**Background**

Furniture makers increasingly cut every panel to order. They need a CNC through-feed drilling centre that takes one panel after another, each different, and hands it on ready for assembly. We plan 100 machines a year.

We build woodworking machinery. We have our own sheet, plate and bar cutting, bending, welding, milling, turning, grinding, routing and painting. Suppliers offer castings, forgings, mouldings, extrusions, gears, electronics and standard automation parts.

**Goals**

- Drill both faces and all four edges, groove and rout in one pass, with no manual setting between panels.
- Take panels 250 to 2600 mm long, 100 to 900 mm wide and 10 to 50 mm thick, up to 100 kg. They enter at one end and leave at the other.
- Place holes within ±0.1 mm of the panel's reference edges.
- Move panels at 100 m/min or more.
- Let one person load from the front without opening a gate.
- Factory cost at most €70,000.

**Constraints**

- Panels travel 950 mm above the floor, to match customers' conveyors. At that setting nothing stands higher than 2500 mm.
- Mass at most 3000 kg, without guarding and floor ducting.
- Supply: 400 V three-phase, 20 kW; compressed air at 6.5 bar.
- Extraction: a 200 mm hose from above and a 250 mm duct on the floor, from the left.
- Customers' tools: drills with 10 mm shanks for the 32 mm hole system, cutters on HSK D-50, grooving blades 150 mm across with a 30 mm bore.
- Two shifts a day in wood dust.
- Protective distances to ISO 13855.

## Design

**What a 100 kg panel at 100 m/min asks for**

Both faces must be open to tools at once, so nothing solid can lie under the panel where it is worked. Accuracy needs a positive hold on one edge. The worst cases are a 100 kg panel braked from full speed, and a row of drills pushing together far from the column.

**Choices that set the layout**

| Question | Chosen | Set aside, and why |
|---|---|---|
| Moving the panel | Two grippers on its long rear edge | Driven rollers slip, which ±0.1 mm doesn't allow |
| X drive | Rack and pinion | A 20 mm lead screw would turn at 5000 rpm for 100 m/min; one 32 mm thick and nearly 5 m long whirls near 230 rpm |
| Carrying the heads | Rams from a column behind | Fixed cross beams need a front leg in the loading area |
| Choosing drills | Geared spindles, each sent out by air | Separate motors don't fit at 32 mm pitch |
| Infeed | Air table | Brushes drag about 0.3 × 981 = 290 N |
| Frame | Welded standard tube | Castings need patterns that 100 machines a year must pay for; the cost aim decides |

**Two heads reaching round one beam**

The X beam, a 150 × 150 × 8 tube 5 m long, runs behind the table. One ram passes over it and one under. Each ram has two 100 × 180 × 10 tubes on four size 30 blocks, 710 mm apart. Fully withdrawn, the hood stands only about 220 mm in front of the table's rear edge.

The price is overhang: the drill row hangs 1302 mm ahead of the front blocks. With I = 38.6 × 10⁶ mm⁴ for two tubes, 1 kN at the row bends the ram F·a²(a + 710)/3EI = 0.14 mm. Ten drills at 170 N each cost 0.24 mm of depth, and load each front block with 1.7 × 2012/710/2 = 2.4 kN.

**Axes: need against supply**

Moving masses are estimates until weighed.

- **X:** each 2.4 N m servo drives through 4:1 to a 48 mm pinion, so it gives 2.4 × 4/0.024 × 0.93 = 370 N, peak 1100 N. Two grippers and a full panel weigh about 146 kg: 2200/146 = 15 m/s² before friction. Speed is π × 48 × 750/60 = 1885 mm/s. The beam lies behind the pinion, so a belt lifts the drive 200 mm and the motor lies over the beam.
- **Jaws:** a 63 mm cylinder with a 20 mm rod gives 2803 mm² × 0.65 = 1.8 kN. With friction of 0.25 on both faces, each jaw holds 0.9 kN. A full panel 900 mm wide also tries to turn about its edge: with the grippers 600 mm apart, each jaw sees √(50² + 75²) = 90 N per m/s². So such a panel may be accelerated at 10 m/s² at most. That is where it slips; the controller keeps to half, 5 m/s².
- **Y:** 4.8 N m on a 20 mm lead gives 1.35 kN, peak 4 kN. About 485 kg reaches 8 m/s².
- **Z:** the same motor on a 10 mm lead gives 2.7 kN. The lower head must lift 0.96 kN of weight and push ten drills with 1.7 kN, which uses nearly all of it; the peak is 8 kN. Y and Z motors have spring brakes.

**Gears as wide as the hole pitch**

A module 1 gear with 32 teeth has a 32 mm pitch circle, so neighbouring spindles mesh directly. They turn opposite ways and need left- and right-hand drills. Each head has 29 vertical spindles in an L and five double-ended angle units, which give ten horizontal ones.

One 2.2 kW motor drives them at 2850 × 48/32 = 4275 rpm. The first gear carries 4.9 N m, or 306 N at its teeth. Over a 10 mm face that is 306/(10 × 1 × 0.36) = 85 MPa, easy for case-hardened steel. A router and a grooving saw advance on air slides of their own.

**Carrying and holding the panel**

The table has 432 ball valves over about 1.06 m². At 15 mbar they can lift up to 1.6 kN; the panel weighs 0.98 kN. The table is set 0.3 mm below the lower jaws. At the tools a steel plate on the lower ram supports the panel, and two pressers come down from the upper ram. Four outfeed belts follow the grippers.

**Materials and processes**

| Family | Material | Process and what it asks |
|---|---|---|
| Column, beam, rams | S235 | Sawn tube and laser-cut plate, welded; rail seats carry 0.5 mm to grind off afterwards |
| Gripper plates, pressers | Aluminium 6061-T6 | Laser-cut, drilled in jigs; bearing seats bored |
| Drill bodies, gear lids | Aluminium 6061-T6 | Routed from plate; seats reamed in one jig |
| Gears | 16MnCr5 | Hobbed, case-hardened, bore ground |
| Table top | Phenolic laminate | Cut to outline; valve seats drilled through a template |
| Covers | DC01, 2 mm | Laser-cut, folded or rolled |
| Fence feet and stubs | S355 | Laser-cut; sawn |

Bought parts include rails, screws, rack, motors, reducers, spindle cartridges, angle units, cylinders, valves, blower and mesh. Making 68 spindle and angle units a machine ourselves wouldn't suit the cost aim.

**Cables and hoses**

Each gripper and each ram has an energy chain. Ram cables run through one of the ram's two tubes, and those for the head arch over it to take up its stroke. The beam's cables pass through a lower bed tube. The lower chip hose lies on the floor behind the Z motor's path, and its last length swings with the ram.

**Building and servicing it**

1. Level the welded column and bolt on the X beam.
2. Fit rails and rack, and run the bench-built grippers on from the beam's ends.
3. Build the lower station, then the upper one: Y rails and screw, ram, bench-built head, and last its support plate or pressers and its covers.
4. Fit the column's connector panel and doors.
5. Add floor duct, table, outfeed, fence and mats; lay the cables with the column's doors off.

Four screws free the lower cover for tool changes. A hatch opens the upper head.

**Check against the brief**

| Target | Verdict |
|---|---|
| Panel thickness | Met: the jaws close to 6 mm and open to 66 mm |
| Panel length | Met at 2600: each gripper travels 3000 mm. To be tested at 250, where one gripper holds alone |
| Panel width | Met at 900: the row reaches 1020 mm from the rear edge |
| In at one end, out at the other | Missed in a line, as the end fences are closed to a customer's conveyor. Missed also below 180 mm width: such panels don't balance on a belt and come back over the table. The rear belt must widen toward the jaws, past a 100 mm panel's middle, 50 mm from the gripped edge; its room beside the jaws is to be worked out |
| Both faces and all four edges in one pass | Missed for short panels: with a gripper inside the 1200 mm hood, the gripped edge isn't free, and saw and router stay 93 and 154 mm away from it. A second pass, turned round, brings all of a panel within reach of both only from 2 × 154 = 308 mm width. May such panels pass twice? The buyer must say; for narrower ones both tools must work nearer the jaws, in room still to be found |
| No manual setting | Met: every spindle has its own valve |
| 100 kg payload | To be tested: air film, grip on slick foil |
| ±0.1 mm | To be tested, once the controller corrects Y for the ram's tilt: ten drills turn it by F·a(3a + 1420)/6EI = 0.24 mrad, which moves their tips, 350 mm lower, by 0.08 mm, and the pressers' push adds to that |
| 100 m/min | Met by the drive: 113 |
| Front loading, ISO 13855 | Missed beside the end fences: between mesh and mats 130 mm of floor lie bare, wide enough for a foot. A sheet that slopes up from the mats to the mesh must close each strip, so that nobody can stand there. Behind the mats the floor is open too, 0.9 m wide beside the table, 1.3 m between table and outfeed, and 1.4 m beyond the outfeed; someone there goes unseen when the relay is reset, so fences must close the outer two, and more mats must cover the middle one, where the heads come forward. Elsewhere to be tested: five rows of mats start about 3050 mm from the hood at full reach, which leaves (3050 − 1200)/1600 = 1.16 s for detection and braking together. A full panel brakes for 1.885/5 = 0.38 s; the spindles take up to 1 s and rely on their covers, so 0.16 s is left for detection. Three rows would start at 1540 mm and leave only 0.2 s in all. The end fences run forward to about 0.4 m from the mats' front edge; from their ends a panel 900 mm wide is still 3.2 m away. Stopping times are to be tested |
| Height 2500 | Met: 2500 at the duct, with panels at 950 |
| 3000 kg | To be weighed: estimate 2930 |
| 20 kW | To be tested: routers 7, axes 9 and blower 1.1 make 17.1 kW of shaft power, with the drill motors off. The 48 and 24 V supplies take 0.8 kW, so motors and drives would need 17.1/19.2 = 89% efficiency; the controller must limit what runs at full power together |
| Air, customers' tools | Tools met: 10 mm quill bores, HSK D-50 seat, 30 mm arbor for 150 mm blades; the angle units' supplier must confirm 10 mm shanks. Air: forces assume the full 6.5 bar; losses in regulator and hoses are to be worked out |
| Extraction | Met in size, 200 mm above and 250 on the floor. Missed in flow: a 125 mm hose alone feeds the floor duct, so 20 m/s there needs 80 in the hose, and chips settle. A second air inlet at the cone must be sized. The floor duct reaches 270 mm high and the fence's mesh starts at 150, so the left fence has a notch 280 mm wide, up to 285 mm above the floor |
| Two shifts in dust | To be tested; rail blocks have wipers, gears run in a closed greased room |
| €70,000 | Not costed; welded tube, laser-cut plate and bought spindles serve it |

Eight changes that this text calls for, above or below, aren't in the model yet: it still has the narrow rear belt, the end fences without openings or tunnels for a conveyor, the bare strips between mats and end fences, the open floor behind the mats, the duct's single inlet, the low hood band, the small X absorbers, and the saw and router too far from the jaws.

Weak spots still open:

- The row can't drill through a jaw, so grippers must regrip elsewhere along the panel.
- The gripper's guard screws pass 1.2 mm under the hood's edge, which must be set with care. The hood's band must end at 1190 mm, level with its wall, which leaves 7 mm.
- With a 28 mm core and about 1240 mm free at full reach, the Y screw whirls near 3400 rpm. That is too close to the motor's 3000 rpm, so the controller keeps Y to 2700 rpm, 900 mm/s, which is 79% of it.
- The end fences have no opening for a customer's conveyor; a line needs a guarded one. Each must get a tunnel, long enough to keep hands from the tools, the grippers and the panel they carry. Its opening and length are to be worked out with the conveyor that passes through it.
- An X shock absorber takes 110 J, but 146 kg at full speed carries 259 J. The Y buffers, too, suit creep speed only. So the X and Y drives have safety-rated monitoring of speed and position, apart from the controller, and their motors safety-rated encoders. It brakes these axes before the stops; a full panel needs 1.885²/(2 × 5) = 0.36 m. If an X drive or its belt fails at full speed, the gripper can still overrun its stop; absorbers for 259 J, or a brake on the rail, must be worked out before release.

design.py (build123d, millimetres) builds the pieces and their assembly, and ends with product, the parts list, where each made piece names the folder of its shop programs. Its other words: bodies: what moves as one, the first standing still; joins: how the copies of a body hold; joints: a tree, each at 0 in the pose drawn; stops: copies that meet at the end of a range; couples: gears, screws, belts and cables; cables: drawn only; order: each copy with the way it comes from, and how far; show: about six seconds of the product at work; stands: false if it is held, hung or bolted down; mounted: what a wall, door or bench holds; carries: the load of its use; yearly: how many are made in a year; spec: the ratings, loads, sizes and flows of such a product; drives: what moves each axis; tools: tool points with their payload. Part 1 of 6:

FILE: design.py
import math
from collections import defaultdict
from contextlib import contextmanager
from functools import cache
from itertools import accumulate

from build123d import *

# x runs with the feed from the air table's left end, y to the rear from its rear edge, z up from the floor.

CUT = Mode.SUBTRACT
LEFT, RIGHT, FRONT, REAR, DOWN, UP = (-1, 0, 0), (1, 0, 0), (0, -1, 0), (0, 1, 0), (0, 0, -1), (0, 0, 1)
PITCH = {3: 0.5, 4: 0.7, 5: 0.8, 6: 1, 8: 1.25, 10: 1.5, 12: 1.75, 16: 2, 20: 2.5}
CLEARANCE = {3: 3.4, 4: 4.5, 5: 5.5, 6: 6.6, 8: 9, 10: 11, 12: 13.5}  # ISO 273, medium
COARSE_CLEARANCE = {4: 4.8}  # ISO 273, coarse
COUNTERBORE = {3: 6.5, 4: 8, 5: 10, 6: 11, 8: 15, 10: 18, 12: 20}
CAP, BUTTON, SUNK = "ISO4762", "ISO7380", "ISO10642"
SCREW_NAME = {CAP: "Cap screw", BUTTON: "Button screw", SUNK: "Countersunk screw"}
CAP_HEAD = {3: (5.5, 2.5), 4: (7, 3), 5: (8.5, 4), 6: (10, 5), 8: (13, 6), 10: (16, 8), 12: (18, 10)}  # across, key
BUTTON_HEAD = {4: (7.6, 2.2, 2.5), 5: (9.5, 2.75, 3), 6: (10.5, 3.3, 4), 8: (14, 4.4, 5)}  # across, high, key
SUNK_KEY = {5: 3, 6: 4, 8: 5}
SUNK_HEAD = 2.24  # diameters
KEY, KEY_SUNK, HUB_KEYWAY = (5, 28), 3, 2.3  # DIN 6885 for a 15 mm shaft: square and length, its depth in the shaft and in the hub
KEYS = {12: (4, 1.5, 1.8), 15: (KEY[0], KEY[0] - KEY_SUNK, HUB_KEYWAY), 19: (6, 2.5, 2.8), 25: (8, 3, 3.3)}  # DIN 6885, by shaft: width, height over the shaft, depth in the hub
DOWEL, DOWEL_HOLES = (6, 16), (5.98, 6.02)  # ISO 2338: tight in one piece, sliding in the other
DOWEL_SLOT = (8, 10)  # long and deep: the second dowel of a pair sets the angle alone
SHAFT_FIT, SEAT_FIT, PRESS_FIT, VALVE_FIT = 0.01, 0.02, 0.04, 0.09  # tight, on the diameter: on bearings and keyed seats, bearings in aluminium, gears and sleeves, plastics


def about(middle, size):
    return middle - size / 2, middle + size / 2


def mid(span):
    return (span[0] + span[1]) / 2


def size(span):
    return abs(span[1] - span[0])


def inset(span, by):
    return span[0] + by, span[1] - by


def row(first, pitch, count):
    return [first + k * pitch for k in range(count)]


def grid(us, vs):
    return [(u, v) for u in us for v in vs]


def both(value):
    return -value, value


def point(axis, at, level):
    """The point at (u, v) across an axis: (y, z) for x, (x, z) for y, (x, y) for z."""
    return {"x": (level, *at), "y": (at[0], level, at[1]), "z": (*at, level)}[axis]


# ---------------------------------------------------------------- Sizes

WORK_Z, STATION_X, STATION_Z = 950, 2490, 1010
PAYLOAD_KG = 100
SKIN, BRACKET_T, END_PLATE, END_CAP, STOP_T = 2, 8, 10, 4, 15  # thicknesses of covers, brackets, the plates that close a section, and those that carry a buffer
BRACKET_R, LEAD_IN_ANGLE = 12, 30
EDGE_BREAK = 0.3  # brushed onto every laser-cut edge in metal, and not drawn
GRIND = 0.5  # comes off each seat of a rail or block, after welding

# Size 15 blocks are 28 high and come with a 2 mm spacer, drawn as one with them
# Profile rails: rail width, height, screw, its length, grip, counterbore; block width, height, length, holes across, along, thread, depth
RAILS = {15: (15, 15, 4, 16, 9.7, 7.5, 34, 30, 61, 26, 26, 4, 8), 20: (20, 17.5, 5, 16, 9, 9.5, 44, 30, 77, 32, 36, 5, 9),
         25: (23, 22, 6, 25, 13, 11, 48, 36, 84, 35, 35, 6, 9), 30: (28, 26, 8, 25, 14, 14, 60, 45, 97, 40, 40, 8, 14)}
LONG_BLOCK = (79, 34)  # the long block of size 15: its length, and its holes along

# X beam
BEAM_X, BEAM_Y, BEAM_Z, BEAM_WALL = (-60, 4940), (200, 350), (850, 1000), 8
RAIL_PLATE_Y, RAIL_PLATE_Z, X_RAIL_X = (190, 200), (900, 1000), (-58, 4922)
X_RAIL_Z, X_LOW_RAIL_Z, X_BLOCK_X = 987, 947, both(58)
RACK_X, RACK_Y, RACK_Z, RACK_HOLES = (20, 4920), (170, 190), (911, 929), row(94, 266, 19)  # its pitch line is the lower edge
X_PINION_D, X_RATIO, X_TRAVEL = 48, 4, 3000
ARM_X, ARM_W, ARM_Y, ARM_Z, ARM_WALL = (52, 750, 1650), 80, (-25, 350), (770, 850), 5
TABLE_DROP = 0.3  # the table is set so far under the jaws, and a clamped panel hangs clear of it
ARM_POST_Y, LUG_Y, LUG_Z, SHIM_Z = (4, 44), (0, 44), (915, 925), (912, 915 - TABLE_DROP)
BEAM_LEG_X, BEAM_POST_X, POST_W = (1150, 4300), both(600), 120
BEAM_FOOT_Z, POST_CAP_Z, FOOT_PLATE_Z = (835, 850), (823, 835), (118, 138)
FOOT_STUD, FOOT_TRAVEL = 20, 20  # each foot is screwed up or down by so much
TROUGH_X, TROUGH_LENGTH, TROUGH_Y, TROUGH_H = -260, 1300, (284, 372), 40
CAM_X, CAM_Y, CAM_Z = (-50, 150), (246, 282), (1000, 1026)
CAM_RECESS, CAM_RECESS_DEPTH = (inset(CAM_X, 40), about(mid(CAM_Y), 14)), 8
BUFFER_AT, BUFFER_D, BUFFER_LENGTH = (150, 941), 28, 49
CHAIN_Y, CHAIN_H, CHAIN_R, CHAIN_PITCH, CHAIN_W = 331, 32, 88, 46, 60

# Grippers, each about its own middle in x
GRIPPER_X = (1245, 1845)
GRIPPER_W, BACK_Y, BACK_Z = 200, (145, 160), (866, 1166)
CHEEK_T, CHEEK_Y, CHEEK_FOOT = 15, 95, (65, 885)
CHEEK_POCKET, CHEEK_POCKET_DEPTH = ((CHEEK_Y + 13, BACK_Y[0] - 8), (950, BACK_Z[1] - 18)), 2.5
CHEEK_X = both((GRIPPER_W - CHEEK_T) / 2)
TOP_PLATE_Z, ARM_PLATE_X, ARM_PLATE_Y = (1166, 1178), (-48, 68), 395
COVER_Y, COVER_Z = (161, 397), (1163, 1218)
GREEN_X, GREEN_Y, GREEN_Z = (-68, 25), 72, 1092
DRIVE_X, PINION_Z, BELT_SPAN, PULLEY_D, PINION_BEARING = -54, RACK_Z[0] - X_PINION_D / 2, 200, 47, (15, 32, 13)
REDUCER_Z, REDUCER_SEAT, REDUCER_LENGTH, PULLEY_Y, PULLEY_HUB, BELT_WIDE, BELT_BACK = PINION_Z + BELT_SPAN, 50, 96, (98, 144), 10, 32, 2
OUTBOARD_X, OUTBOARD_Y, OUTBOARD_Z, OUTBOARD_BEARING = (CHEEK_X[0] + CHEEK_T / 2, -30), (82, 97), (865, 925), (15, 32, 9)
TENSION_D, TENSION_AXLE, TENSION_THROW, TENSION_Y, TENSION_Z = 30, 22, 5, (105, BACK_Y[0]), 1050
SWITCH_X, SWITCH_Y = (-118, -84), (206, 240)
JAW_X, JAW_Y, JAW_Z, JAW_PAD, JAW_BLOCK_Z = both(112), (-45, 65), (998, 1008), 4, 1056
JAW_PAD_Y, JAW_LINER, JAW_LEAD_IN = (7, 41), 2, 2  # the pad lies over the lower jaw alone
JAW_TRAVEL, JAW_ROD_AT, JAW_CYLINDER_W, JAW_CYLINDER_Z = (-38, 22), (18.5, 106.5), 77, (853, 958)
PLUNGERS, DATUM_PINS, DATUM_HOLE, GAUGE_AT = grid((-65, 0, 65), [-12]), grid(row(-100, 40, 6), [47]), 7.98, (-122, 73)
GAUGE_Z = (1036, 1130)

# Air table
TABLE_X, TABLE_Y, TABLE_Z, TABLE_CORNERS = (0, 1950), (-625, 0), (938, WORK_Z), (60, 28)
VALVES, VALVE_D = grid(row(45, 70, 27), row(-50, -35, 16)), 12
TRAY_T, TRAY_Z, APRON_X, APRON_Z = 3, 895, (1430, 1850), 785
BAR_Y, BAR_W = (-16, -172.5, -452.5, -606), 20
EDGE_SCREW_X, MIDDLE_SCREW_X = (80, 290, 570, 850, 1130, 1410, 1690, 1900), (20, 290, 850, 1130, 1690, 1930)
SPINE_Y, SPINE_Z, SPINE_WALL, RIB_X, BLOWER_AT, BLOWER_FOOT = (-225, -25), (745, TRAY_Z), 6, (650, 1300), (1250, -125), 10
CHEEK_OUTLINE = [(-560, 878), (-300, 812), (-229, 785), (-229, 742), (-20, 742), (-20, 850), (0, 850)]
RAMP_X, RAMP_Y, RAMP_Z, RAMP_DROP = (TABLE_X[1], TABLE_X[1] + 16), (TABLE_Y[0] + TABLE_CORNERS[1], -30), (925, WORK_Z), 6
EYE_X, EYE_Y, EYE_Z = (TABLE_X[1], TABLE_X[1] + 12), (-26, -4), (896, 936)

# Gooseneck and rams, in the station's frame: h (its z) runs away from the plane midway between the two rams
CROSS_Y, CROSS_H, Z_STRIP_Y, Z_RAIL_X, Z_RAIL_H = (115 - GRIND, 135 - GRIND), (220, 640), (95, 115 - GRIND), both(130), (225, 625)
RAM_X, RAM_W, RAM_H, RAM_Y, RAM_WALL, RAM_PLATE = both(430), 100, (220, 400), (CROSS_Y[1], 2079), 10, 6
PAD_H, Y_BLOCK_Y, Y_TRAVEL = (400, 412 - GRIND), (1310, 2020), (-155, 985)
STRIP_H, BED_H, BED_W, BED_Y, BED_WALL = (456 + GRIND, 472), (472, 672), 120, (270, 2280), 10
COLUMN_X, COLUMN_Y, COLUMN_H, COLUMN_SIDE, COLUMN_FRONT = both(370), (1680, 2130), (-BED_H[1], 1090), 15, 20
BASE_X, BASE_FOOT_X, BASE_Y, BASE_Z = both(700), both(630), (BEAM_Y[0] + POST_W + BED_W / 2, 2220), (FOOT_PLATE_Z[1], STATION_Z - BED_H[1])
Y_SCREW_H, Y_SCREW, NUT_PLATE_Y, RAM_TIE_Y, RAM_TIE_H = 424, (32, 20), (1340, 1360), (1160, 1340), (280, 380)
SUPPORT_Y, SUPPORT_BEARING = (305, 325), (20, 47, 14)
BED_TIE_Y = SUPPORT_Y[1], SUPPORT_Y[1] + BED_W
SHELF_Y, SHELF_H, Z_SCREW_Y, Z_SCREW = (25, CROSS_Y[1]), (640, 660), 87, (25, 10)
Z_BLOCK_Z, NUT_BLOCK_Z = (200, 340), (300, 350)
NOSE_X, NOSE_Y, NOSE_H = (470, 480), (-285, CROSS_Y[0]), (220, 450)
CROSS_NOTCH = (365, 425)  # here the cross plate passes under the bed and its rails
HEAD_H, Z_TRAVEL = {"upper": 120, "lower": 210}, {"upper": (-95, 50), "lower": (-30, 60)}
Y_CHAIN_X, Y_CHAIN_H, Y_CHAIN_ENDS, Y_CHAIN_LOOP, CHAIN_TRAY_T = 530, 620, (1040, 1480), 1880, 6
NECK_T = 12

# Ball screw drive, in its own frame: z = 0 is the face that it bolts to, and the motor is above
THRUST_BEARING, THRUST_Z, HOUSING_NOSE, HOUSING_D, HOUSING_FLANGE, HOUSING_TOP = (20, 47, 28), -4, (56, -10), 90, (135, 74), 90
HOUSING_BOLTS, COUPLING_Z, COUPLING_SCREW_Z, STUB_D, SERVO_SHAFT, FLAT = grid(both(32), both(18.5)), (38, 82), (46, 68), 15, 19, 1
BEARING_CAP, BEARING_CAP_CIRCLE, BEARING_CAP_NIP = (38, 70, 6), 59, 0.2
COUPLING_KEYS = {STUB_D: (39, 53), SERVO_SHAFT: (58, 78)}

# Tool slides on each head
AIR_SLIDE_X, AIR_SLIDE_Z, AIR_SLIDE_STROKE = {"router": 130, "saw": -192}, (20, 300), 70
UNIT_Y, UNIT_Z, UNIT_AXIS_Y, UNIT_FLANGE_Z = (-159, -59), (45, 295), -111, (75, 275)
SAW_D, SAW_Y, SAW_FLANGE, SAW_HEAD_Y = 150, (-51.2, -48), (44, 4), (-140, UNIT_Y[1])  # the blade lies on the datum side of its head

# Presser, support plate and covers
PLATE_X, PRESSER_Y, PRESSER_Z, PRESSER_TRAVEL, SUPPORT_PLATE_Y, PLATE_T = both(476), (-295, -50), (1030, 1045), (0, 75), (-295, -8), 15
RISER_T, PLATE_RIB_X, PLATE_RIB_Y, PLATE_RIB_H, TOOL_WAY, PLATE_LEAD_IN = 20, both(450), (-214, -202), 45, 20, 3
ROW_PRESSER_Y, ROW_CARRIER_Y, ROW_LIFT, ROW_EAR, PRESSER_CORNER = (-36, 50), 162, 25, (430, -104), (412, -112)  # raised, the row presser lets the open jaws pass
PLATE_SCREWS, CARRIER_Y, CARRIER_HOLES, COVER_HOLES = grid(both(460), (-252, -152)), (-282, -122), grid((-262, -142), (240, 285)), grid((-240, -40), [420])
HOOD_X, HOOD_Y, HOOD_Z, HOOD_R = both(600), (-375, 405), (1190, 2250), 100
BAND_Z, HOOD_STEP, HOOD_SEAM, DUCT_AT, DUCT_D, DUCT_Z = (1184, 1238), (142, 1226), 3, (0, -267), 200, (1300, 2500)
DUST_X, DUST_Y, DUST_Z, DUST_MOUTH_Z, CURTAIN_Y = both(295), (-371, -163), (1052, DUCT_Z[0] - SKIN), 1130, -288
CHIP_Y, CHIP_Z, CHIP_MOUTH_Z, SPIGOT_AT, SPIGOT_D, SPIGOT_Z = (-310, -165), (600, 885), 840, (220, -237), 125, (530, 600 - SKIN)
WAY_COVER_X, WAY_COVER_Y, WAY_COVER_Z = both(200), (30, CROSS_Y[1] + SKIN), (755, 845)
HATCH_X, HATCH_Z, HATCH_FRAME_T = (70, 440), (1320, 1880), 6
SKIRT_X, SKIRT_Y, SKIRT_Z, SKIRT_BAND_Z = (-515, 745), (-312, -2), (545, 932), (560, 616)
ROLLER_X, ROLLER_D = row(530, 80, 3), 60

# Outfeed
OUTFEED_X, OUTFEED_Y, OUTFEED_Z, OUTFEED_SIDE = (3265, 5150), (-620, -30), (800, 944), 10
DRUM_X, DRUM_D, DRUM_Z, BELT_Y, BELT_W, BELT_T, OUTFEED_SHAFT = inset(OUTFEED_X, 75), 80, 907, row(-71, -155, 4), 50, 3, 25
OUTFEED_LEG_X, OUTFEED_LEG, OUTFEED_LEG_TOP, OUTFEED_WALL, DRUM_GUARD_LENGTH = inset(OUTFEED_X, 335), 60, 855, 3, 300
BED_RAMP = (35, 8)  # the bed lifts a panel that sags

# Guards
GUARD_AT, GUARD_PITCH, GUARD_Z, GUARD_MESH_Z = (-330, -480), 1075, (130, 700), (300, 690)
FENCE_MIDDLE, FENCE_PITCH, FENCE_Z, FENCE_MESH_Z = (1990, 2712), 2220, (130, 2000), (150, 1980)
SIDE_FENCE_X, FENCE_CORNER, STOP_BOX_Z = (-900, 6540), 130, 1200  # the side fences stand clear of the chains, and of a 3000 panel at both ends of its way
FENCE_ENDS = {"Right": SIDE_FENCE_X[1] - FENCE_MIDDLE[0] - FENCE_PITCH, "Left": FENCE_MIDDLE[0] - FENCE_PITCH - SIDE_FENCE_X[0]}  # the last bays of the rear fence
GUARD_BEAD, GUARD_BEAD_Z = (60, 16), inset(GUARD_MESH_Z, 60)
GUARD_POST, STUB, POST_WALL, STUB_WALL, POST_FOOT_T, MESH_PITCH, MESH_WIRE = 40, 30, 4, 5, 10, 30, 2.5
# ISO 13855 asks 1200 + 1600 mm/s x the stopping time from a mat's edge to the hazard. Five rows give 3050 to the hood at the end of its travel, enough for 1.16 s
MAT_LENGTH, MAT_Y, MAT_T, MAT_JOINT, MAT_ROWS, TRIM_Y = 1781, (-1390, -637), 12, 2, 5, (-637, -560)
MAT_X, MAT_SHIFT = row(-745, MAT_LENGTH + MAT_JOINT, 4), (0, 0, -90, -90)  # two columns keep clear of the outfeed's feet
MAT_ROW_Y = row(0, -size(MAT_Y) - MAT_JOINT, MAT_ROWS)
PIPE_X, PIPE_LENGTH, PIPE_AT, PIPE_D = (-1, 860), 859, (-290, 145), 250
DUCT_GAP = 15  # round the floor duct, where it passes the left fence
HOSE_X, HOSE_RIB, HOSE_CUFF, REDUCER_X = (1689, 1989), (20, 6), (PIPE_D + 3, 30), (1959, 2029, 2099, 2139)
PIPE_BEND_X, PIPE_BEND_R, PIPE_BEND_CUFF = REDUCER_X[-1] + 1, 125, 35
CHIP_HOSE_X, CHIP_HOSE_Y, CHIP_HOSE_Z, CHIP_HOSE_R = (PIPE_BEND_X + PIPE_BEND_R, 4100), (-440, 620), 67, 400  # its fixed run goes round behind the lower Z motor's way
FLOOR_CLIPS = (CHIP_HOSE_X[0], CHIP_HOSE_Y[1] - CHIP_HOSE_R), (CHIP_HOSE_X[1] - CHIP_HOSE_R, CHIP_HOSE_Y[0])
CHIP_HOSE_BOW, CHIP_HOSE_LEADS = ((3290, 30), (2730, 50)), (260, 120)  # the corners of its slack, and those before clip and spigot

# Drill head, in its own frame: z = 0 is the lower end of the spindle sleeves, and the tools point down
SPINDLE_PITCH, QUILL_STROKE, TOOL_TIP = 32, 60, -80
ROW_X, ROW_Y = row(-368, SPINDLE_PITCH, 23), 8  # the row lies over the jaws, 35 from the datum edge
LEG_Y = row(ROW_Y - SPINDLE_PITCH, -SPINDLE_PITCH, 6)
VERTICALS = grid(ROW_X, [ROW_Y]) + grid(ROW_X[:1], LEG_Y)  # 29, in an L
ALONG_X, ALONG_Y = grid(ROW_X[-1:], LEG_Y[1:5]), [(ROW_X[2], LEG_Y[1])]  # double-ended: 8 and 2 spindles
QUILLS = VERTICALS + ALONG_X + ALONG_Y
IDLERS = [(ROW_X[10], LEG_Y[0]), (ROW_X[-1], LEG_Y[0]), (ROW_X[1], LEG_Y[1])]
PISTON_D, COLLAR_D, NIPPLE_AT = 20, 30, IDLERS[1]
GEAR_MODULE, GEAR_TEETH, PINION_TEETH, GEAR_BACKLASH, GEAR_BORE, GEAR_LEAD_IN, MOTOR_SHAFT = 1, 32, 48, 0.1, 12, 0.4, 14
PINION_AT = (IDLERS[0][0], IDLERS[0][1] - GEAR_MODULE * (GEAR_TEETH + PINION_TEETH) / 2)
BARREL_Z, LID_Z, GEAR_Z, GEAR_ROOM, GEAR_ROOM_Z, HUB_TOP, HUB_LEAD_IN = (20, 100), (100, 130), (105, 115), 19, (100, 116), 122, 0.5
SLEEVE_D, QUILL_D, NOSE_Z, SHANK_D, SHANK_TOP, IDLER_BEARING, IDLER_RELIEF = 25, 16, -38, 10, -10, (12, 28, 12), (22, 2)
ANGLE_HEAD_Z, ANGLE_HEAD, SHORT_ANGLE_HEAD, DRILL_MOTOR_SPIGOT = -64, (28, 75), (16, 52), 60  # half of each angle head, and the reach of its drills
ANGLE_PIN, ANGLE_PIN_HOLE, ANGLE_PIN_AT = (4, 6), 4.02, 18  # clocks each angle unit in the body
ARM_HALF, TIE_OFF = 31, 24.5  # of each arm of the head, and of its lid screws from the spindles
HEAD_Y = about(ROW_Y, 2 * ARM_HALF)
SLIDE_X, SLIDE_Y, SLIDE_Z = both(190), (HEAD_Y[1], HEAD_Y[1] + 20), (32, 385)
LOBE_X, MOTOR_LOBE_X = ALONG_Y[0][0] + ARM_HALF, about(PINION_AT[0], 124)
HEAD_OUTLINE = [(ROW_X[0] - ARM_HALF, HEAD_Y[1], 12), (ROW_X[0] - ARM_HALF, LEG_Y[-1] - 24, 12), (ROW_X[0] + ARM_HALF, LEG_Y[-1] - 24, 12),
                (ROW_X[0] + ARM_HALF, LEG_Y[1] - ARM_HALF, 14), (LOBE_X, LEG_Y[1] - ARM_HALF, 12), (LOBE_X, HEAD_Y[0], 14),
                (MOTOR_LOBE_X[0], HEAD_Y[0], 14), (MOTOR_LOBE_X[0], PINION_AT[1] - 56, 12), (MOTOR_LOBE_X[1], PINION_AT[1] - 56, 12), (MOTOR_LOBE_X[1], HEAD_Y[0], 14),
                (ROW_X[-1] - ARM_HALF, HEAD_Y[0], 14), (ROW_X[-1] - ARM_HALF, LEG_Y[4] - 28, 12), (ROW_X[-1] + ARM_HALF, LEG_Y[4] - 28, 12), (ROW_X[-1] + ARM_HALF, HEAD_Y[1], 12)]
LID_DOWELS, SLIDE_DOWELS = grid((-288, 256), [ROW_Y + 25]), grid(both(128), [mid(BARREL_Z)])
TIES = (grid(row(ROW_X[0] + 16, 224, 4), [ROW_Y + TIE_OFF]) + grid([-192, 128], [ROW_Y - TIE_OFF])
        + grid(about(ROW_X[0], 2 * TIE_OFF), [mid(LEG_Y[4:6])]) + grid(about(ROW_X[-1], 2 * TIE_OFF), [mid(LEG_Y[3:5])]))
GEAR_RUNS = [((ROW_X[0], ROW_X[-1]), (ROW_Y, ROW_Y)), ((ROW_X[0], ROW_X[0]), (LEG_Y[-1], ROW_Y)), ((ROW_X[-1], ROW_X[-1]), (LEG_Y[4], ROW_Y)),
             ((ROW_X[0], ALONG_Y[0][0]), (LEG_Y[1], LEG_Y[1])), ((PINION_AT[0], PINION_AT[0]), (PINION_AT[1], ROW_Y))]
BOARD_SIZE, BOARD_T, BOARD_Z, BOARD_HOLES, STANDOFF = (170, 90), 1.6, 245, grid(both(80), both(40)), 10
BOARD_PLUGS = {"supply": (56, 35), "row": (-8, -34), "leg": (-60, -34), "across": (-77, -14), "along": (52, -34), "router": (77, -14), "saw": (-77, 2), "saw switch": (-77, 18), "router switch": (77, 2)}
BOARD_BOX, BOARD_BOX_EAR, GLAND_Z = (200, 110, 42), 16, 24

# ---------------------------------------------------------------- Features

def across(axis, level):
    """The sketch plane across an axis, and the sign of its normal along that axis."""
    return {"x": (Plane.YZ.offset(level), 1), "y": (Plane.XZ.offset(-level), -1), "z": (Plane.XY.offset(level), 1)}[axis]


def pull(sketch, axis, span, mode=Mode.ADD):
    """Extrudes a sketch along an axis over a span."""
    plane, sign = across(axis, span[0])
    extrude(plane * sketch, amount=sign * (span[1] - span[0]), dir=plane.z_dir, mode=mode)


def outline(corners):
    """A sketch through corners (u, v), or (u, v, radius) where one is rounded."""
    with BuildSketch(mode=Mode.PRIVATE) as sketch:
        Polygon(*[corner[:2] for corner in corners], align=None)
        for u, v, radius in (corner for corner in corners if len(corner) == 3):
            fillet(sketch.vertices().sort_by_distance((u, v, 0))[0], radius)
    return sketch.sketch


def oblong(us, vs, radius=0):
    """The corners of a rectangle."""
    return [(u, v, radius) if radius else (u, v) for u, v in ((us[0], vs[0]), (us[1], vs[0]), (us[1], vs[1]), (us[0], vs[1]))]


def prism(axis, corners, span, mode=Mode.ADD):
    pull(outline(corners), axis, span, mode)


def block(xs, ys, zs, mode=Mode.ADD):
    with Locations((mid(xs), mid(ys), mid(zs))):
        Box(size(xs), size(ys), size(zs), mode=mode)


def rounds(axis, d, places, span, mode=Mode.ADD):
    """Cylinders along an axis, one at each place."""
    with Locations(*[point(axis, at, mid(span)) for at in places]):
        Cylinder(d / 2, size(span), rotation={"x": (0, 90, 0), "y": (90, 0, 0), "z": (0, 0, 0)}[axis], mode=mode)


def holes(axis, d, places, span):
    rounds(axis, d, places, span, CUT)


def turned(profile, mode=Mode.ADD):
    """Revolves corners (diameter, z) about z."""
    revolve(Plane.XZ * outline([(d / 2, *rest) for d, *rest in profile]), Axis.Z, mode=mode)


def tube(axis, us, vs, wall, span):
    """A length of hollow section, EN 10219: its outer corners have twice the wall as radius."""
    prism(axis, oblong(us, vs, 2 * wall), span)
    prism(axis, oblong(inset(us, wall), inset(vs, wall), wall), span, CUT)


def folded(axis, line, thickness, radius, span):
    """Sheet along a line of corners on its outer face, which has the metal on its left. A corner (u, v, r) is rolled to that outer radius."""
    points = [Vector(*corner[:2]) for corner in line]
    ways = [(b - a).normalized() for a, b in zip(points, points[1:])]
    lefts = [Vector(-way.Y, way.X) for way in ways]
    outer, inner = [line[0]], [tuple(points[0] + lefts[0] * thickness)[:2]]
    for k in range(1, len(line) - 1):
        shifted = points[k] + (lefts[k - 1] + lefts[k]) * (thickness / (1 + lefts[k - 1].dot(lefts[k])))
        large = line[k][2] if len(line[k]) == 3 else radius + thickness
        radii = (large, large - thickness) if ways[k - 1].cross(ways[k]).Z > 0 else (large - thickness, large)
        outer.append((*line[k][:2], radii[0]))
        inner.append((shifted.X, shifted.Y, radii[1]))
    prism(axis, outer + [line[-1], tuple(points[-1] + lefts[-1] * thickness)[:2]] + inner[::-1], span)


def lead_in(edge, inward, top, drop):
    """The corners of what a lead-in takes off the upper edge of a plate."""
    return [(edge, top - drop), (edge + inward * drop / math.tan(math.radians(LEAD_IN_ANGLE)), top), (edge, top)]


def shaft_key(d, zs):
    """The key on the +y side of a bought shaft, which comes fitted."""
    block(both(KEYS[d][0] / 2 - 0.01), (d / 2 - 1, d / 2 + KEYS[d][1]), zs)


def keyway(d, zs):
    block(both(KEYS[d][0] / 2), (0, d / 2 + KEYS[d][2]), zs, CUT)


def dowel_slot(at):
    """A sketch of the slot for the second dowel of a pair, which lies along the line between the two."""
    with BuildSketch(mode=Mode.PRIVATE) as sketch:
        with Locations(at):
            SlotOverall(DOWEL_SLOT[0], DOWEL_HOLES[1])
    return sketch.sketch


def gear_teeth(module, teeth, backlash):
    """A sketch of involute teeth with a pressure angle of 20 degrees, the first one on +x."""
    pitch, angle = module * teeth / 2, math.radians(20)
    base, tip, root = pitch * math.cos(angle), pitch + module, pitch - 1.25 * module

    def flank(radius, side, tooth):
        roll = math.acos(min(base / radius, 1))
        half = (math.pi * module / 2 - backlash) / (2 * pitch) + math.tan(angle) - angle - math.tan(roll) + roll
        turn = 2 * math.pi * tooth / teeth + side * half
        return radius * math.cos(turn), radius * math.sin(turn)

    with BuildSketch(mode=Mode.PRIVATE) as sketch:
        with BuildLine():
            for k in range(teeth):
                ThreePointArc(flank(root, -1, k), flank(pitch, -1, k), flank(tip, -1, k))
                Line(flank(tip, -1, k), flank(tip, 1, k))
                ThreePointArc(flank(tip, 1, k), flank(pitch, 1, k), flank(root, 1, k))
                Line(flank(root, 1, k), flank(root, -1, (k + 1) % teeth))
        make_face()
    return sketch.sketch


def seat(at, way):
    """A place whose z points the given way."""
    return Plane(at, x_dir=(0, 1, 0) if way[0] else (1, 0, 0), z_dir=way).location


class Screws:
    """A pattern of equal screws. The heads bear at a level and look the given way; grip is the thickness that they pass before the thread."""

    def __init__(self, d, length, grip, way, level, places, kind=CAP):
        self.d, self.length, self.grip, self.way, self.kind = d, length, grip, way, kind
        self.places, axis = places, "x" if way[0] else "y" if way[1] else "z"
        self.seats = [seat(point(axis, at, level), way) for at in places]
        self.name = f"{SCREW_NAME[kind]} M{d}x{length}"

    def bore(self, d, top, bottom, origin):
        with Locations(*[origin.inverse() * place * Pos(0, 0, (top + bottom) / 2) for place in self.seats]):
            Cylinder(d / 2, top - bottom, mode=CUT)

    def clearance(self, sunk=0, origin=Pos(), series=CLEARANCE):
        """Clearance holes, counterbored by sunk. Origin is where the piece stands among the screws."""
        self.bore(series[self.d], 0, -self.grip, origin)
        if sunk:
            self.bore(COUNTERBORE[self.d], sunk, 0, origin)
        if self.kind == SUNK:
            rim, throat = SUNK_HEAD * self.d / 2, series[self.d] / 2
            with Locations(*[origin.inverse() * place * Pos(0, 0, (throat - rim) / 2) for place in self.seats]):
                Cone(throat, rim, rim - throat, mode=CUT)

    def depth(self):
        return self.length - self.grip + 3.1 * PITCH[self.d]

    def thread(self, through=0, origin=Pos()):
        """Tapped holes: blind, or through that thickness."""
        self.bore(self.d, -self.grip, -self.grip - (through or self.depth()), origin)

    def listed(self, through=0, origin=Pos()):
        """The tapped holes of a bought unit."""
        ends = [[tuple((origin.inverse() * place * Pos(0, 0, -self.grip - z)).position) for z in (0, through or self.depth())] for place in self.seats]
        return [{"male": False, "d": self.d, "pitch": PITCH[self.d], "from": a, "to": b} for a, b in ends]


# ---------------------------------------------------------------- Standard parts

@cache
def make_screw(kind, d, length):
    tip = [(0, -length), (0.8 * d, -length), (d, 0.1 * d - length)]
    if kind == CAP:
        (head, key), top = CAP_HEAD[d], d
        profile = tip + [(d, 0), (head, 0), (head, 0.9 * d), (head - 0.2 * d, d)]
    elif kind == BUTTON:
        head, top, key = BUTTON_HEAD[d]
        profile = tip + [(d, 0), (head, 0), (head, 0.15 * top), (0.8 * head, 0.65 * top), (1.3 * key, top)]
    else:
        key, top = SUNK_KEY[d], 0
        profile = tip + [(d, (1 - SUNK_HEAD) * d / 2), (SUNK_HEAD * d, 0)]
    with BuildPart() as screw:
        turned(profile + [(0, top)])
        with BuildSketch(Plane.XY.offset(top)):
            RegularPolygon(key / 2, 6, major_radius=False)
        extrude(amount=-(0.55 if kind == CAP else 0.35) * d, mode=CUT)
    return screw.part


@cache
def make_bush(hole, wall):
    """Keeps cables off the edge of a hole in a wall; z = 0 is the wall's outer face. Its inner lip is drawn as a tight shank"""
    with BuildPart() as bush:
        turned([(hole - 6, -wall), (hole + 0.3, -wall), (hole + 0.3, 0), (hole + 10, 0), (hole + 10, 3), (hole - 6, 3)])
    return bush.part


@cache
def make_ring(bore, outside, width):
    """A bearing's ring or a lock nut, standing on z = 0."""
    with BuildPart() as ring:
        turned(oblong((bore, outside), (0, width)))
    return ring.part


@cache
def make_dowel(d, length):
    with BuildPart() as pin:
        turned([(0, 0), (d - 1.2, 0), (d, 0.6), (d, length - 0.6), (d - 1.2, length), (0, length)])
    return pin.part


def make_inner_ring(bore, outside, width):
    return make_ring(bore, bore + 0.46 * (outside - bore), width)


def make_outer_ring(bore, outside, width):
    return make_ring(bore + 0.46 * (outside - bore) + 0.1, outside, width)


def key_outline(z):
    """A round-ended key about z, or its seat, on the +y side of a 15 mm shaft."""
    with BuildSketch(mode=Mode.PRIVATE) as sketch:
        with Locations((0, z)):
            SlotOverall(KEY[1], KEY[0], rotation=90)
    return sketch.sketch, "y", (7.5 - KEY_SUNK, 7.5 - KEY_SUNK + KEY[0])


@cache
def make_key():
    with BuildPart() as key:
        pull(*key_outline(0))
    return key.part


@cache
def make_set_screw(d, length):
    with BuildPart() as screw:
        turned([(0, -length), (0.76 * d, -length), (d, 0.12 * d - length), (d, 0), (0, 0)])
        with BuildSketch():
            RegularPolygon(d / 4, 6, major_radius=False)
        extrude(amount=-0.4 * length, mode=CUT)
    return screw.part


class Rails:
    """Equal profile rails side by side. They stand on a base level and look the given way, run along an axis over a span, and lie at the offsets across it."""

    def __init__(self, nominal, way, base, along, span, offsets, pitch):
        self.nominal, self.way, self.base, self.along, self.span, self.offsets, self.pitch = nominal, way, base, along, span, offsets, pitch
        d, length, grip = RAILS[nominal][2:5]
        self.screws = Screws(d, length, grip, way, base + sum(way) * grip, [self.at(span[0] + s, o) for o in offsets for s in rail_holes(size(span), pitch)])

    def at(self, run, offset):
        return tuple(run if self.along[k] else offset for k in range(3) if not self.way[k])

    def places(self, runs):
        return [Plane([self.base if self.way[k] else run if self.along[k] else o for k in range(3)], x_dir=self.along, z_dir=self.way).location for o in self.offsets for run in runs]

    def block_screws(self, runs, length, grip, long=False):
        _, height, _, apart, ahead, d, _ = block_sizes(self.nominal, long)
        places = [self.at(run + a, o + b) for o in self.offsets for run in runs for a, b in grid(both(ahead / 2), both(apart / 2))]
        return Screws(d, length, grip, self.way, self.base + sum(self.way) * (height + grip), places)


def rail_holes(length, pitch):
    count = int((length - 20) // pitch) + 1
    return row((length - (count - 1) * pitch) / 2, pitch, count)


def rail_section(nominal, play):
    half, high = RAILS[nominal][0] / 2 + play, RAILS[nominal][1] + play
    waist = round(0.3 * nominal) - play, round(0.62 * nominal) + play
    side = [(half, 0), (half, waist[0]), (half - 2, waist[0] + 2), (half - 2, waist[1] - 2), (half, waist[1]), (half, high - 1), (half - 1, high)]
    return side + [(-u, v) for u, v in side[::-1]]


@cache
def make_rail(nominal, length, pitch):
    _, high, d, _, grip, counterbore = RAILS[nominal][:6]
    with BuildPart() as rail:
        prism("x", rail_section(nominal, 0), (0, length))
        holes("z", CLEARANCE[d], grid(rail_holes(length, pitch), [0]), (0, high))
        holes("z", counterbore, grid(rail_holes(length, pitch), [0]), (grip, high))
    return rail.part


def block_sizes(nominal, long):
    wide, high, length, apart, ahead, d, depth = RAILS[nominal][6:]
    length, ahead = LONG_BLOCK if long else (length, ahead)
    return wide, high, length, apart, ahead, d, depth


def block_holes(nominal, long=False):
    _, height, _, apart, ahead, d, depth = block_sizes(nominal, long)
    return Screws(d, depth, 0, UP, height, grid(both(ahead / 2), both(apart / 2)))


@cache
def make_ball_block(nominal, long=False):
    wide, high, length = block_sizes(nominal, long)[:3]
    with BuildPart() as carriage:
        block(both(length / 2 - 9), both(wide / 2), (4.5, high))
        block(both(length / 2), both(wide / 2 - 0.5), (4.5, high - 1))  # end caps with wipers
        prism("x", rail_section(nominal, 0.04), both(length / 2), CUT)
        block_holes(nominal, long).thread(RAILS[nominal][12])
    return carriage.part


@cache
def make_servo_case(flange, length):
    """Brushless servo with its encoder, IEC flange 80 or 100. The shaft leaves toward -z."""
    half, corner = flange / 2, 0.3 * flange
    with BuildPart() as case:
        prism("z", oblong(both(half), both(half), 5), (0, 10))
        prism("z", [(s * u, s * v) for s in (1, -1) for u, v in ((half, corner - half), (half, half - corner), (half - corner, half), (corner - half, half))], (10, length - 28))
        rounds("z", flange - 12, [(0, 0)], (length - 28, length))
        rounds("z", SERVO_SPIGOT[flange] - 0.04, [(0, 0)], (-3, 0))
        rounds("x", 24, [(0, length - 45), (0, length - 78)], (half - 1, half + 22))  # keyed sockets for encoder and power
        holes("z", 19.1, [(0, 0)], (-3, length - 30))
        servo_screws(flange).clearance()
    return case.part


SERVO_SPIGOT = {80: 70, 100: 95}


def servo_screws(flange):
    d, circle = {80: (6, 90), 100: (8, 115)}[flange]
    return Screws(d, 20, 10, UP, 10, grid(both(circle / 8 ** 0.5), both(circle / 8 ** 0.5)))


@cache
def make_servo_shaft(flat):
    """With a key for the coupling and a flat for its set screw, or plain for the reducer's clamp."""
    with BuildPart() as shaft:
        turned([(0, -34), (SERVO_SHAFT - 1, -34), (SERVO_SHAFT, -33.5), (SERVO_SHAFT, 100), (0, 100)])
        if flat:
            block(both(SERVO_SHAFT), (-SERVO_SHAFT, flat - SERVO_SHAFT / 2), (-34, -12), CUT)
            shaft_key(SERVO_SHAFT, [z - HOUSING_TOP for z in COUPLING_KEYS[SERVO_SHAFT]])
    return shaft.part


@cache
def make_buffer(d, length):
    """Rubber buffer with an M8 stud toward -z."""
    with BuildPart() as buffer:
        turned([(0, -9), (8, -9), (8, 0), (d, 0), (d, length, 3), (0, length)])
    return buffer.part


def stud(d, length, pitch=None):
    return [{"male": True, "d": d, "pitch": pitch or PITCH[d], "from": [0, 0, 0], "to": [0, 0, -length]}]


@cache
def make_levelling_foot():
    """z = 0 is the top of its M20 stud."""
    top = FOOT_PLATE_Z[1] + FOOT_TRAVEL
    with BuildPart() as foot:
        turned([(0, -top), (110, -top), (110, 10 - top), (44, 26 - top), (FOOT_STUD, 26 - top), (FOOT_STUD, 0), (0, 0)])
        holes("z", 13, [(42, 0)], (-top, 26 - top))  # floor anchor
        with BuildSketch(Plane.XY.offset(FOOT_PLATE_Z[0] - top)):
            RegularPolygon(15, 6, major_radius=False)
        extrude(amount=-16)  # lock nut
    return foot.part


def chain_links(places, wide, outer_only=()):
    """Cross bars and pivots of an energy chain in the xz plane."""
    with Locations(*[place * Pos(0, 0, side * (CHAIN_H / 2 - 2)) for place in places for side in both(1)], *outer_only):
        Box(0.62 * CHAIN_PITCH, wide - 2, 3.6)
    with Locations(*[place * Pos(CHAIN_PITCH / 2, side * (wide / 2 - 0.5), 0) for place in places[:-1] for side in both(1)]):
        Box(20, 3, 20, rotation=(0, 45, 0))


CHAIN_END_SCREWS, TROUGH_CHAIN_SCREWS = [Screws(5, 12, grip, UP, 4 - CHAIN_H / 2, grid(both(12), [0]), BUTTON) for grip in (4, 4 + SKIN)]


def chain_end(wide):
    block((-20, 20), both(wide / 2), (-CHAIN_H / 2, 4 - CHAIN_H / 2))
    CHAIN_END_SCREWS.clearance()


@cache
def make_chain_run(length):
    """The part of an energy chain that lies still, from its fixed end toward -x."""
    wide = CHAIN_W - 12
    with BuildPart() as chain:
        for side in both(1):
            block((-length, 20), (side * (wide / 2 - 4), side * wide / 2), both(CHAIN_H / 2))
        chain_links([Pos(x, 0, 0) for x in row(-CHAIN_PITCH, -CHAIN_PITCH, int(length / CHAIN_PITCH - 0.4))][::-1], wide)
        chain_end(wide)
    return chain.part


@cache
def make_chain_loop(length):
    """The part of an energy chain that travels: from its moving end toward -x, and down round the bend. It is rigid here"""
    with BuildPart() as chain:
        with BuildSketch(mode=Mode.PRIVATE) as band:
            with Locations((-length, -CHAIN_R)):
                Circle(CHAIN_R + CHAIN_H / 2 - 0.2)
                Circle(CHAIN_R - CHAIN_H / 2, mode=CUT)
                Rectangle(2 * CHAIN_R, 4 * CHAIN_R, align=(Align.MIN, Align.CENTER), mode=CUT)
            with Locations((10 - length / 2, 0)):
                Rectangle(length + 20, CHAIN_H)
        for side in both(1):
            pull(band.sketch, "y", sorted((side * (CHAIN_W / 2 - 4), side * CHAIN_W / 2)))
        bend = [Pos(-length, 0, -CHAIN_R) * Rot(0, -angle, 0) * Pos(0, 0, CHAIN_R - 2.5) for angle in (105, 75, 45, 15)]
        chain_links(bend + [Pos(x, 0, 0) for x in row(CHAIN_PITCH / 2 - length, CHAIN_PITCH, int(length / CHAIN_PITCH - 0.6))], CHAIN_W)
        chain_end(CHAIN_W)
    return chain.part


# ---------------------------------------------------------------- Gooseneck

Y_RAILS = Rails(30, DOWN, STRIP_H[0], REAR, (BED_Y[0], BED_Y[1] - 10), RAM_X, 80)
Y_BLOCK_SCREWS = Y_RAILS.block_screws(Y_BLOCK_Y, 30, RAM_WALL + size(PAD_H))
Y_DRIVE = seat((0, COLUMN_Y[0] + COLUMN_FRONT, Y_SCREW_H), REAR)
INSIDE_X, DOOR_Y, PORT_D = inset(COLUMN_X, COLUMN_SIDE), (COLUMN_Y[1], COLUMN_Y[1] + 4), 70
DOOR_H, DOOR_SEAM = 430, 2  # a door behind each Y motor and one above; the panel between them keeps its cables
DOORS = [Pos(0, 0, h) for h in (COLUMN_H[0] + DOOR_H / 2, COLUMN_H[1] - 1.5 * DOOR_H, COLUMN_H[1] - DOOR_H / 2)]
PANEL_H = inset((COLUMN_H[0] + DOOR_H, COLUMN_H[1] - 2 * DOOR_H), DOOR_SEAM / 2)
DOOR_SCREWS = Screws(5, 12, size(DOOR_Y), REAR, DOOR_Y[1], grid(inset(COLUMN_X, COLUMN_SIDE / 2), both(170)), BUTTON)
CONNECTORS, AIR_UNIT_AT, CABLE_PORTS = [(220, 150), (-220, -150), (220, -150)], (0, 0), grid([1850], both(150))  # upper station, lower station, beam
CONNECTOR_BACK_Y = COLUMN_Y[1] - 23
CONNECTOR_SCREWS = Screws(4, 10, 5, REAR, DOOR_Y[1] + 5, grid(both(65), both(16)))
AIR_UNIT_SCREWS = Screws(4, 10, 5, REAR, DOOR_Y[1] + 5, grid(about(AIR_UNIT_AT[0], 150), [AIR_UNIT_AT[1]]))
EARTH_AT, EARTH_LUG_T = (2040, 250), 2  # on the column's wall, which is left bare there
EARTH_SCREW = Screws(8, 16, EARTH_LUG_T, LEFT, INSIDE_X[1] - EARTH_LUG_T, [EARTH_AT])
SUPPORT_SEAT = SUPPORT_BEARING[1] + SEAT_FIT  # the outer ring floats in it as the screw warms
HOUSING_HOLE = HOUSING_NOSE[0] + 1  # each housing is lined up with its nut, then screwed tight
SUPPORT_SCREWS = Screws(8, 30, size(SUPPORT_Y), FRONT, SUPPORT_Y[0], grid(both(60), (500, 545)))
FRONT_BUFFERS, REAR_BUFFER_H = grid(both(60), [Y_SCREW_H]), 320
BED_PORT_Y, BED_PORT_D = (490, 1900), 50  # the beam's cables run through the lower right bed tube
Y_HOUSING_SCREWS = Screws(6, 30, COLUMN_FRONT, DOWN, -COLUMN_FRONT, HOUSING_BOLTS)
Z_HOUSING_SCREWS = Screws(6, 30, size(SHELF_H), DOWN, -size(SHELF_H), HOUSING_BOLTS)


@cache
def make_column_side():
    with BuildPart() as side:
        block((COLUMN_X[0], INSIDE_X[0]), COLUMN_Y, COLUMN_H)
        holes("x", PORT_D, CABLE_PORTS, COLUMN_X)  # cable ports
        holes("x", BED_PORT_D, [(BED_PORT_Y[1], -mid(BED_H))], COLUMN_X)
        for place in (Pos(), *DOORS):
            DOOR_SCREWS.thread(origin=place.inverse())
        EARTH_SCREW.thread(COLUMN_SIDE, Pos(size(COLUMN_X) - COLUMN_SIDE, 0, 0))
    return side.part


@cache
def make_column_front():
    with BuildPart() as front:
        block(INSIDE_X, (COLUMN_Y[0], COLUMN_Y[0] + COLUMN_FRONT), COLUMN_H)
        holes("y", HOUSING_HOLE, grid([0], both(Y_SCREW_H)), COLUMN_Y)
        for turn in (0, 180):
            Y_HOUSING_SCREWS.clearance(origin=(Rot(0, turn, 0) * Y_DRIVE).inverse())
    return front.part


@cache
def make_column_cap():
    with BuildPart() as cap:
        block(INSIDE_X, (COLUMN_Y[0] + COLUMN_FRONT, COLUMN_Y[1]), (0, END_PLATE))
    return cap.part


@cache
def make_column_door():
    with BuildPart() as door:
        block(COLUMN_X, DOOR_Y, both((DOOR_H - DOOR_SEAM) / 2))
        for h in row(-50, 20, 6):
            block(both(150), DOOR_Y, about(h, 8), CUT)  # vents for the Y motors
        DOOR_SCREWS.clearance()
    return door.part


@cache
def make_connector_panel():
    with BuildPart() as panel:
        block(COLUMN_X, DOOR_Y, PANEL_H)
        for x, h in CONNECTORS:
            block(about(x, 112), DOOR_Y, about(h, 42), CUT)
            CONNECTOR_SCREWS.thread(size(DOOR_Y), Pos(-x, 0, -h))
        holes("y", 44, [AIR_UNIT_AT], DOOR_Y)
        DOOR_SCREWS.clearance()
        AIR_UNIT_SCREWS.thread(size(DOOR_Y))
    return panel.part


@cache
def make_earth_lug():
    (y, h), xs = EARTH_AT, (INSIDE_X[1] - EARTH_LUG_T, INSIDE_X[1])
    with BuildPart() as lug:
        prism("x", oblong(about(y, 16), (h - 20, h + 8), 4), xs)
        rounds("z", 7, [(xs[1] - 3.5, y)], (h - 32, h - 16))  # crimp barrel
        EARTH_SCREW.clearance()
    return lug.part


@cache
def make_main_connector():
    """The cabinet's cables end here"""
    y = DOOR_Y[1]
    with BuildPart() as connector:
        block(both(72), (y, y + 5), both(25))
        block(both(59), (y, y + 30), both(23))
        block(both(54), (CONNECTOR_BACK_Y, y), both(20))
        block(both(54), (y + 12, y + 30), both(18), CUT)
        CONNECTOR_SCREWS.clearance()
    return connector.part


@cache
def make_air_unit():
    """Filter, regulator, pressure switch and dump valve, G1/2"""
    (x, h), y = AIR_UNIT_AT, DOOR_Y[1]
    with BuildPart() as unit:
        block(about(x, 170), (y, y + 5), about(h, 30))
        block(about(x, 126), (y, y + 62), about(h, 60))
        rounds("z", 50, [(x - 30, y + 32)], (h - 140, h + 80))
        rounds("y", 42, [(x, h)], (CONNECTOR_BACK_Y, y))  # four outlets
        AIR_UNIT_SCREWS.clearance()
    return unit.part


@cache
def make_neck_cheek():
    """Carries the upper bed from the column, lapped on its inner face"""
    front, low = BED_TIE_Y[1], BED_H[1] - 70
    with BuildPart() as cheek:
        prism("x", [(front, low), (COLUMN_Y[0], low), (COLUMN_Y[0], COLUMN_H[1]), (front, BED_H[1] + 70, 30)], (0, NECK_T))
    return cheek.part


@cache
def make_bed_tube():
    with BuildPart() as bed:
        tube("y", both(BED_W / 2), BED_H, BED_WALL, BED_Y)
        for y, xs in zip(BED_PORT_Y, ((-BED_W, 0), (0, BED_W))):
            holes("x", BED_PORT_D, [(y, mid(BED_H))], xs)
    return bed.part


@cache
def make_bed_strip():
    """The rail's seat. The two of a bed are ground to one plane after welding."""
    with BuildPart() as strip:
        block(both(25), BED_Y, STRIP_H)
        Y_RAILS.screws.thread(size(STRIP_H), Pos(RAM_X[0], 0, 0))
    return strip.part


@cache
def make_bed_tie():
    with BuildPart() as tie:
        tube("x", BED_TIE_Y, BED_H, BED_WALL, COLUMN_X)
        SUPPORT_SCREWS.thread(BED_WALL)
    return tie.part


@cache
def make_tube_cap():
    with BuildPart() as cap:
        prism("y", oblong(both(BED_W / 2 - 2), both(size(BED_H) / 2 - 2), 2 * BED_WALL - 2), (-END_CAP, 0))
    return cap.part


@cache
def make_bed_end():
    with BuildPart() as end:
        prism("y", [(-BED_W / 2, BED_H[1], 12), (-BED_W / 2, BED_H[0]), (-35, REAR_BUFFER_H - 35, 15), (35, REAR_BUFFER_H - 35, 15), (BED_W / 2, BED_H[0]), (BED_W / 2, BED_H[1], 12)], (BED_Y[1], BED_Y[1] + STOP_T))
        holes("y", 8, [(0, REAR_BUFFER_H)], (BED_Y[1], BED_Y[1] + STOP_T))
    return end.part


@cache
def make_base_tube():
    with BuildPart() as base:
        tube("x", both(BED_W / 2), BASE_Z, BED_WALL, BASE_X)
        holes("z", FOOT_STUD + 2, grid(BASE_FOOT_X, [0]), (BASE_Z[0], mid(BASE_Z)))
    return base.part


@cache
def make_foot_plate():
    with BuildPart() as plate:
        prism("z", oblong(both(45), both(45), 6), FOOT_PLATE_Z)
        holes("z", FOOT_STUD, [(0, 0)], FOOT_PLATE_Z)
    return plate.part


BEAM_SCREWS = Screws(10, 25, size(POST_CAP_Z), DOWN, POST_CAP_Z[0], grid(both(80), inset(BEAM_Y, 30)))


@cache
def make_beam_post():
    with BuildPart() as post:
        tube("z", both(POST_W / 2), (BEAM_Y[0], BEAM_Y[0] + POST_W), BED_WALL, (BASE_Z[0] + 2 * BED_WALL, POST_CAP_Z[0]))
    return post.part


@cache
def make_post_cap():
    with BuildPart() as cap:
        prism("z", oblong(both(98), (BEAM_Y[0] - 8, BEAM_Y[1]), 6), POST_CAP_Z)
        BEAM_SCREWS.clearance()
    return cap.part


Y_CHAIN_FIXED = Pos(Y_CHAIN_X, Y_CHAIN_ENDS[0], Y_CHAIN_H) * Rot(0, 0, -90) * Rot(180, 0, 0)
Y_CHAIN_MOVING = Pos(0, size(Y_CHAIN_ENDS), -2 * CHAIN_R) * Y_CHAIN_FIXED

@cache
def make_chain_tray():
    h = Y_CHAIN_H + CHAIN_H / 2
    with BuildPart() as tray:
        block((RAM_X[1] + BED_W / 2, Y_CHAIN_X + 40), (Y_CHAIN_ENDS[0] - 30, Y_CHAIN_LOOP + 160), (h, h + CHAIN_TRAY_T))
        CHAIN_END_SCREWS.thread(CHAIN_TRAY_T, Y_CHAIN_FIXED.inverse())
    return tray.part


@cache
def make_screw_support():
    """Carries the floating bearing of a Y screw, and the front buffers"""
    with BuildPart() as support:
        prism("y", oblong(both(75), (Y_SCREW_H - 36, 565), 8), SUPPORT_Y)
        holes("y", 38, [(0, Y_SCREW_H)], SUPPORT_Y)
        holes("y", SUPPORT_SEAT, [(0, Y_SCREW_H)], (SUPPORT_Y[1] - SUPPORT_BEARING[2] - 2, SUPPORT_Y[1]))
        holes("y", 8, FRONT_BUFFERS, SUPPORT_Y)
        SUPPORT_SCREWS.clearance()
    return support.part


# ---------------------------------------------------------------- Ball screw drives

HOUSING_OUTSIDE = [(HOUSING_NOSE[0] - 2, HOUSING_NOSE[1]), (HOUSING_NOSE[0], HOUSING_NOSE[1] + 1), (HOUSING_NOSE[0], 0), (HOUSING_D, 0), (HOUSING_D, HOUSING_FLANGE[1]),
                   HOUSING_FLANGE, (HOUSING_FLANGE[0], HOUSING_TOP - 1), (HOUSING_FLANGE[0] - 2, HOUSING_TOP)]
RING_Z = THRUST_Z + THRUST_BEARING[2]
CAP_SEAT = BEARING_CAP[1] + 2, RING_Z - BEARING_CAP_NIP  # the outer rings stand proud of it, so the cap clamps them
HOUSING_INSIDE = [(SERVO_SPIGOT[100] + 1, HOUSING_TOP), (SERVO_SPIGOT[100], HOUSING_TOP - 0.5), (SERVO_SPIGOT[100], HOUSING_TOP - 4), (CAP_SEAT[0], HOUSING_TOP - 4), CAP_SEAT, (THRUST_BEARING[1] + 1, CAP_SEAT[1]),
                  (THRUST_BEARING[1] - SEAT_FIT, CAP_SEAT[1] - 1), (THRUST_BEARING[1] - SEAT_FIT, THRUST_Z), (40, THRUST_Z), (40, HOUSING_NOSE[1])]
BEARING_CAP_SCREWS = Screws(5, 16, BEARING_CAP[2] + BEARING_CAP_NIP, UP, RING_Z + BEARING_CAP[2], grid(both(BEARING_CAP_CIRCLE / 2), [0]) + grid([0], both(BEARING_CAP_CIRCLE / 2)))


@cache
def make_screw_housing():
    with BuildPart() as housing:
        turned(HOUSING_OUTSIDE + HOUSING_INSIDE)
        BEARING_CAP_SCREWS.thread()
        Y_HOUSING_SCREWS.thread()
        servo_screws(100).thread(HOUSING_TOP - HOUSING_FLANGE[1], Pos(0, 0, -HOUSING_TOP))
        holes("y", 9, grid([0], COUPLING_SCREW_Z), (-HOUSING_D / 2, 0))  # for the hexagon key to the coupling
    return housing.part


@cache
def make_bearing_cap():
    with BuildPart() as cap:
        turned(oblong(BEARING_CAP[:2], (RING_Z, RING_Z + BEARING_CAP[2])))
        BEARING_CAP_SCREWS.clearance()
    return cap.part


@cache
def make_ball_screw(d, length, journal):
    """Its ends come machined: a bearing seat, M20x1 and a stub with key and flat for the coupling, and a journal at the far end if it has one."""
    far = [(0, -length - journal), (19, -length - journal), (20 + SHAFT_FIT, 0.5 - length - journal), (20 + SHAFT_FIT, -length)] if journal else [(0, -length)]
    with BuildPart() as screw:
        turned(far + [(d, -length), (d, THRUST_Z), (20, THRUST_Z), (20, 36), (STUB_D, 36), (STUB_D, 53.5), (STUB_D - 1, 54), (0, 54)])
        block(both(STUB_D), (-STUB_D, FLAT - STUB_D / 2), (40, 54), CUT)
        shaft_key(STUB_D, COUPLING_KEYS[STUB_D])
    return screw.part


BALL_NUTS = {32: (50, 80, 12, 10, 70, 8, 65), 25: (40, 62, 10, 45, 0, 6, 51)}  # body, flange, its thickness, lengths below and above it, screws, their circle


def nut_screws(d):
    """DIN 69051, hole pattern 1."""
    thick, screw, circle = BALL_NUTS[d][2], *BALL_NUTS[d][5:]
    turns = [math.radians(angle) for angle in (-45, 0, 45, 135, 180, 225)]
    return Screws(screw, 25, thick, UP, thick, [(circle / 2 * math.cos(turn), circle / 2 * math.sin(turn)) for turn in turns])


@cache
def make_ball_nut(d):
    """DIN 69051; z = 0 is the face of its flange."""
    body, flange, thick, below, above = BALL_NUTS[d][:5]
    with BuildPart() as nut:
        rounds("z", flange, [(0, 0)], (0, thick))
        block(both(flange), both(0.39 * flange), (0, thick), Mode.INTERSECT)
        rounds("z", body - 0.04, [(0, 0)], (-below, thick + above))
        holes("z", d + 0.1, [(0, 0)], (-below, thick + above))
        nut_screws(d).clearance()
    return nut.part


@cache
def make_coupling():
    """Keys carry the torque, and the set screws keep it in place."""
    with BuildPart() as coupling:
        turned([(STUB_D + 0.02, COUPLING_Z[0]), (44, COUPLING_Z[0]), (44, 53), (38, 53), (38, 61), (44, 61), (44, COUPLING_Z[1]), (SERVO_SHAFT + 0.02, COUPLING_Z[1]), (SERVO_SHAFT + 0.02, 55), (STUB_D + 0.02, 55)])
        keyway(STUB_D, (COUPLING_Z[0], 55))
        keyway(SERVO_SHAFT, (55, COUPLING_Z[1]))
        holes("y", 6, grid([0], COUPLING_SCREW_Z), (-22, 0))
    return coupling.part


def set_screw_threads(d, zs, reach):
    return [{"male": False, "d": d, "pitch": PITCH[d], "from": [0, -reach[1], z], "to": [0, -reach[0], z]} for z in zs]


# ---------------------------------------------------------------- Rams

Y_NUT = seat((0, NUT_PLATE_Y[1], Y_SCREW_H), REAR)
Z_RAILS = Rails(25, FRONT, Z_STRIP_Y[0], UP, Z_RAIL_H, Z_RAIL_X, 60)
Z_DRIVE = Pos(0, Z_SCREW_Y, SHELF_H[1])
Z_STOP = (40, 24, 20)
Z_STOP_H = {name: (h + NUT_BLOCK_Z[0] - Z_TRAVEL[name][1] - Z_STOP[2] / 2, h + NUT_BLOCK_Z[1] - Z_TRAVEL[name][0] + Z_STOP[2] / 2) for name, h in HEAD_H.items()}
Z_STOP_SCREWS, Z_STOP_X = Screws(6, 25, 16, FRONT, CROSS_Y[0] - 16, grid(both(11), [0])), 58
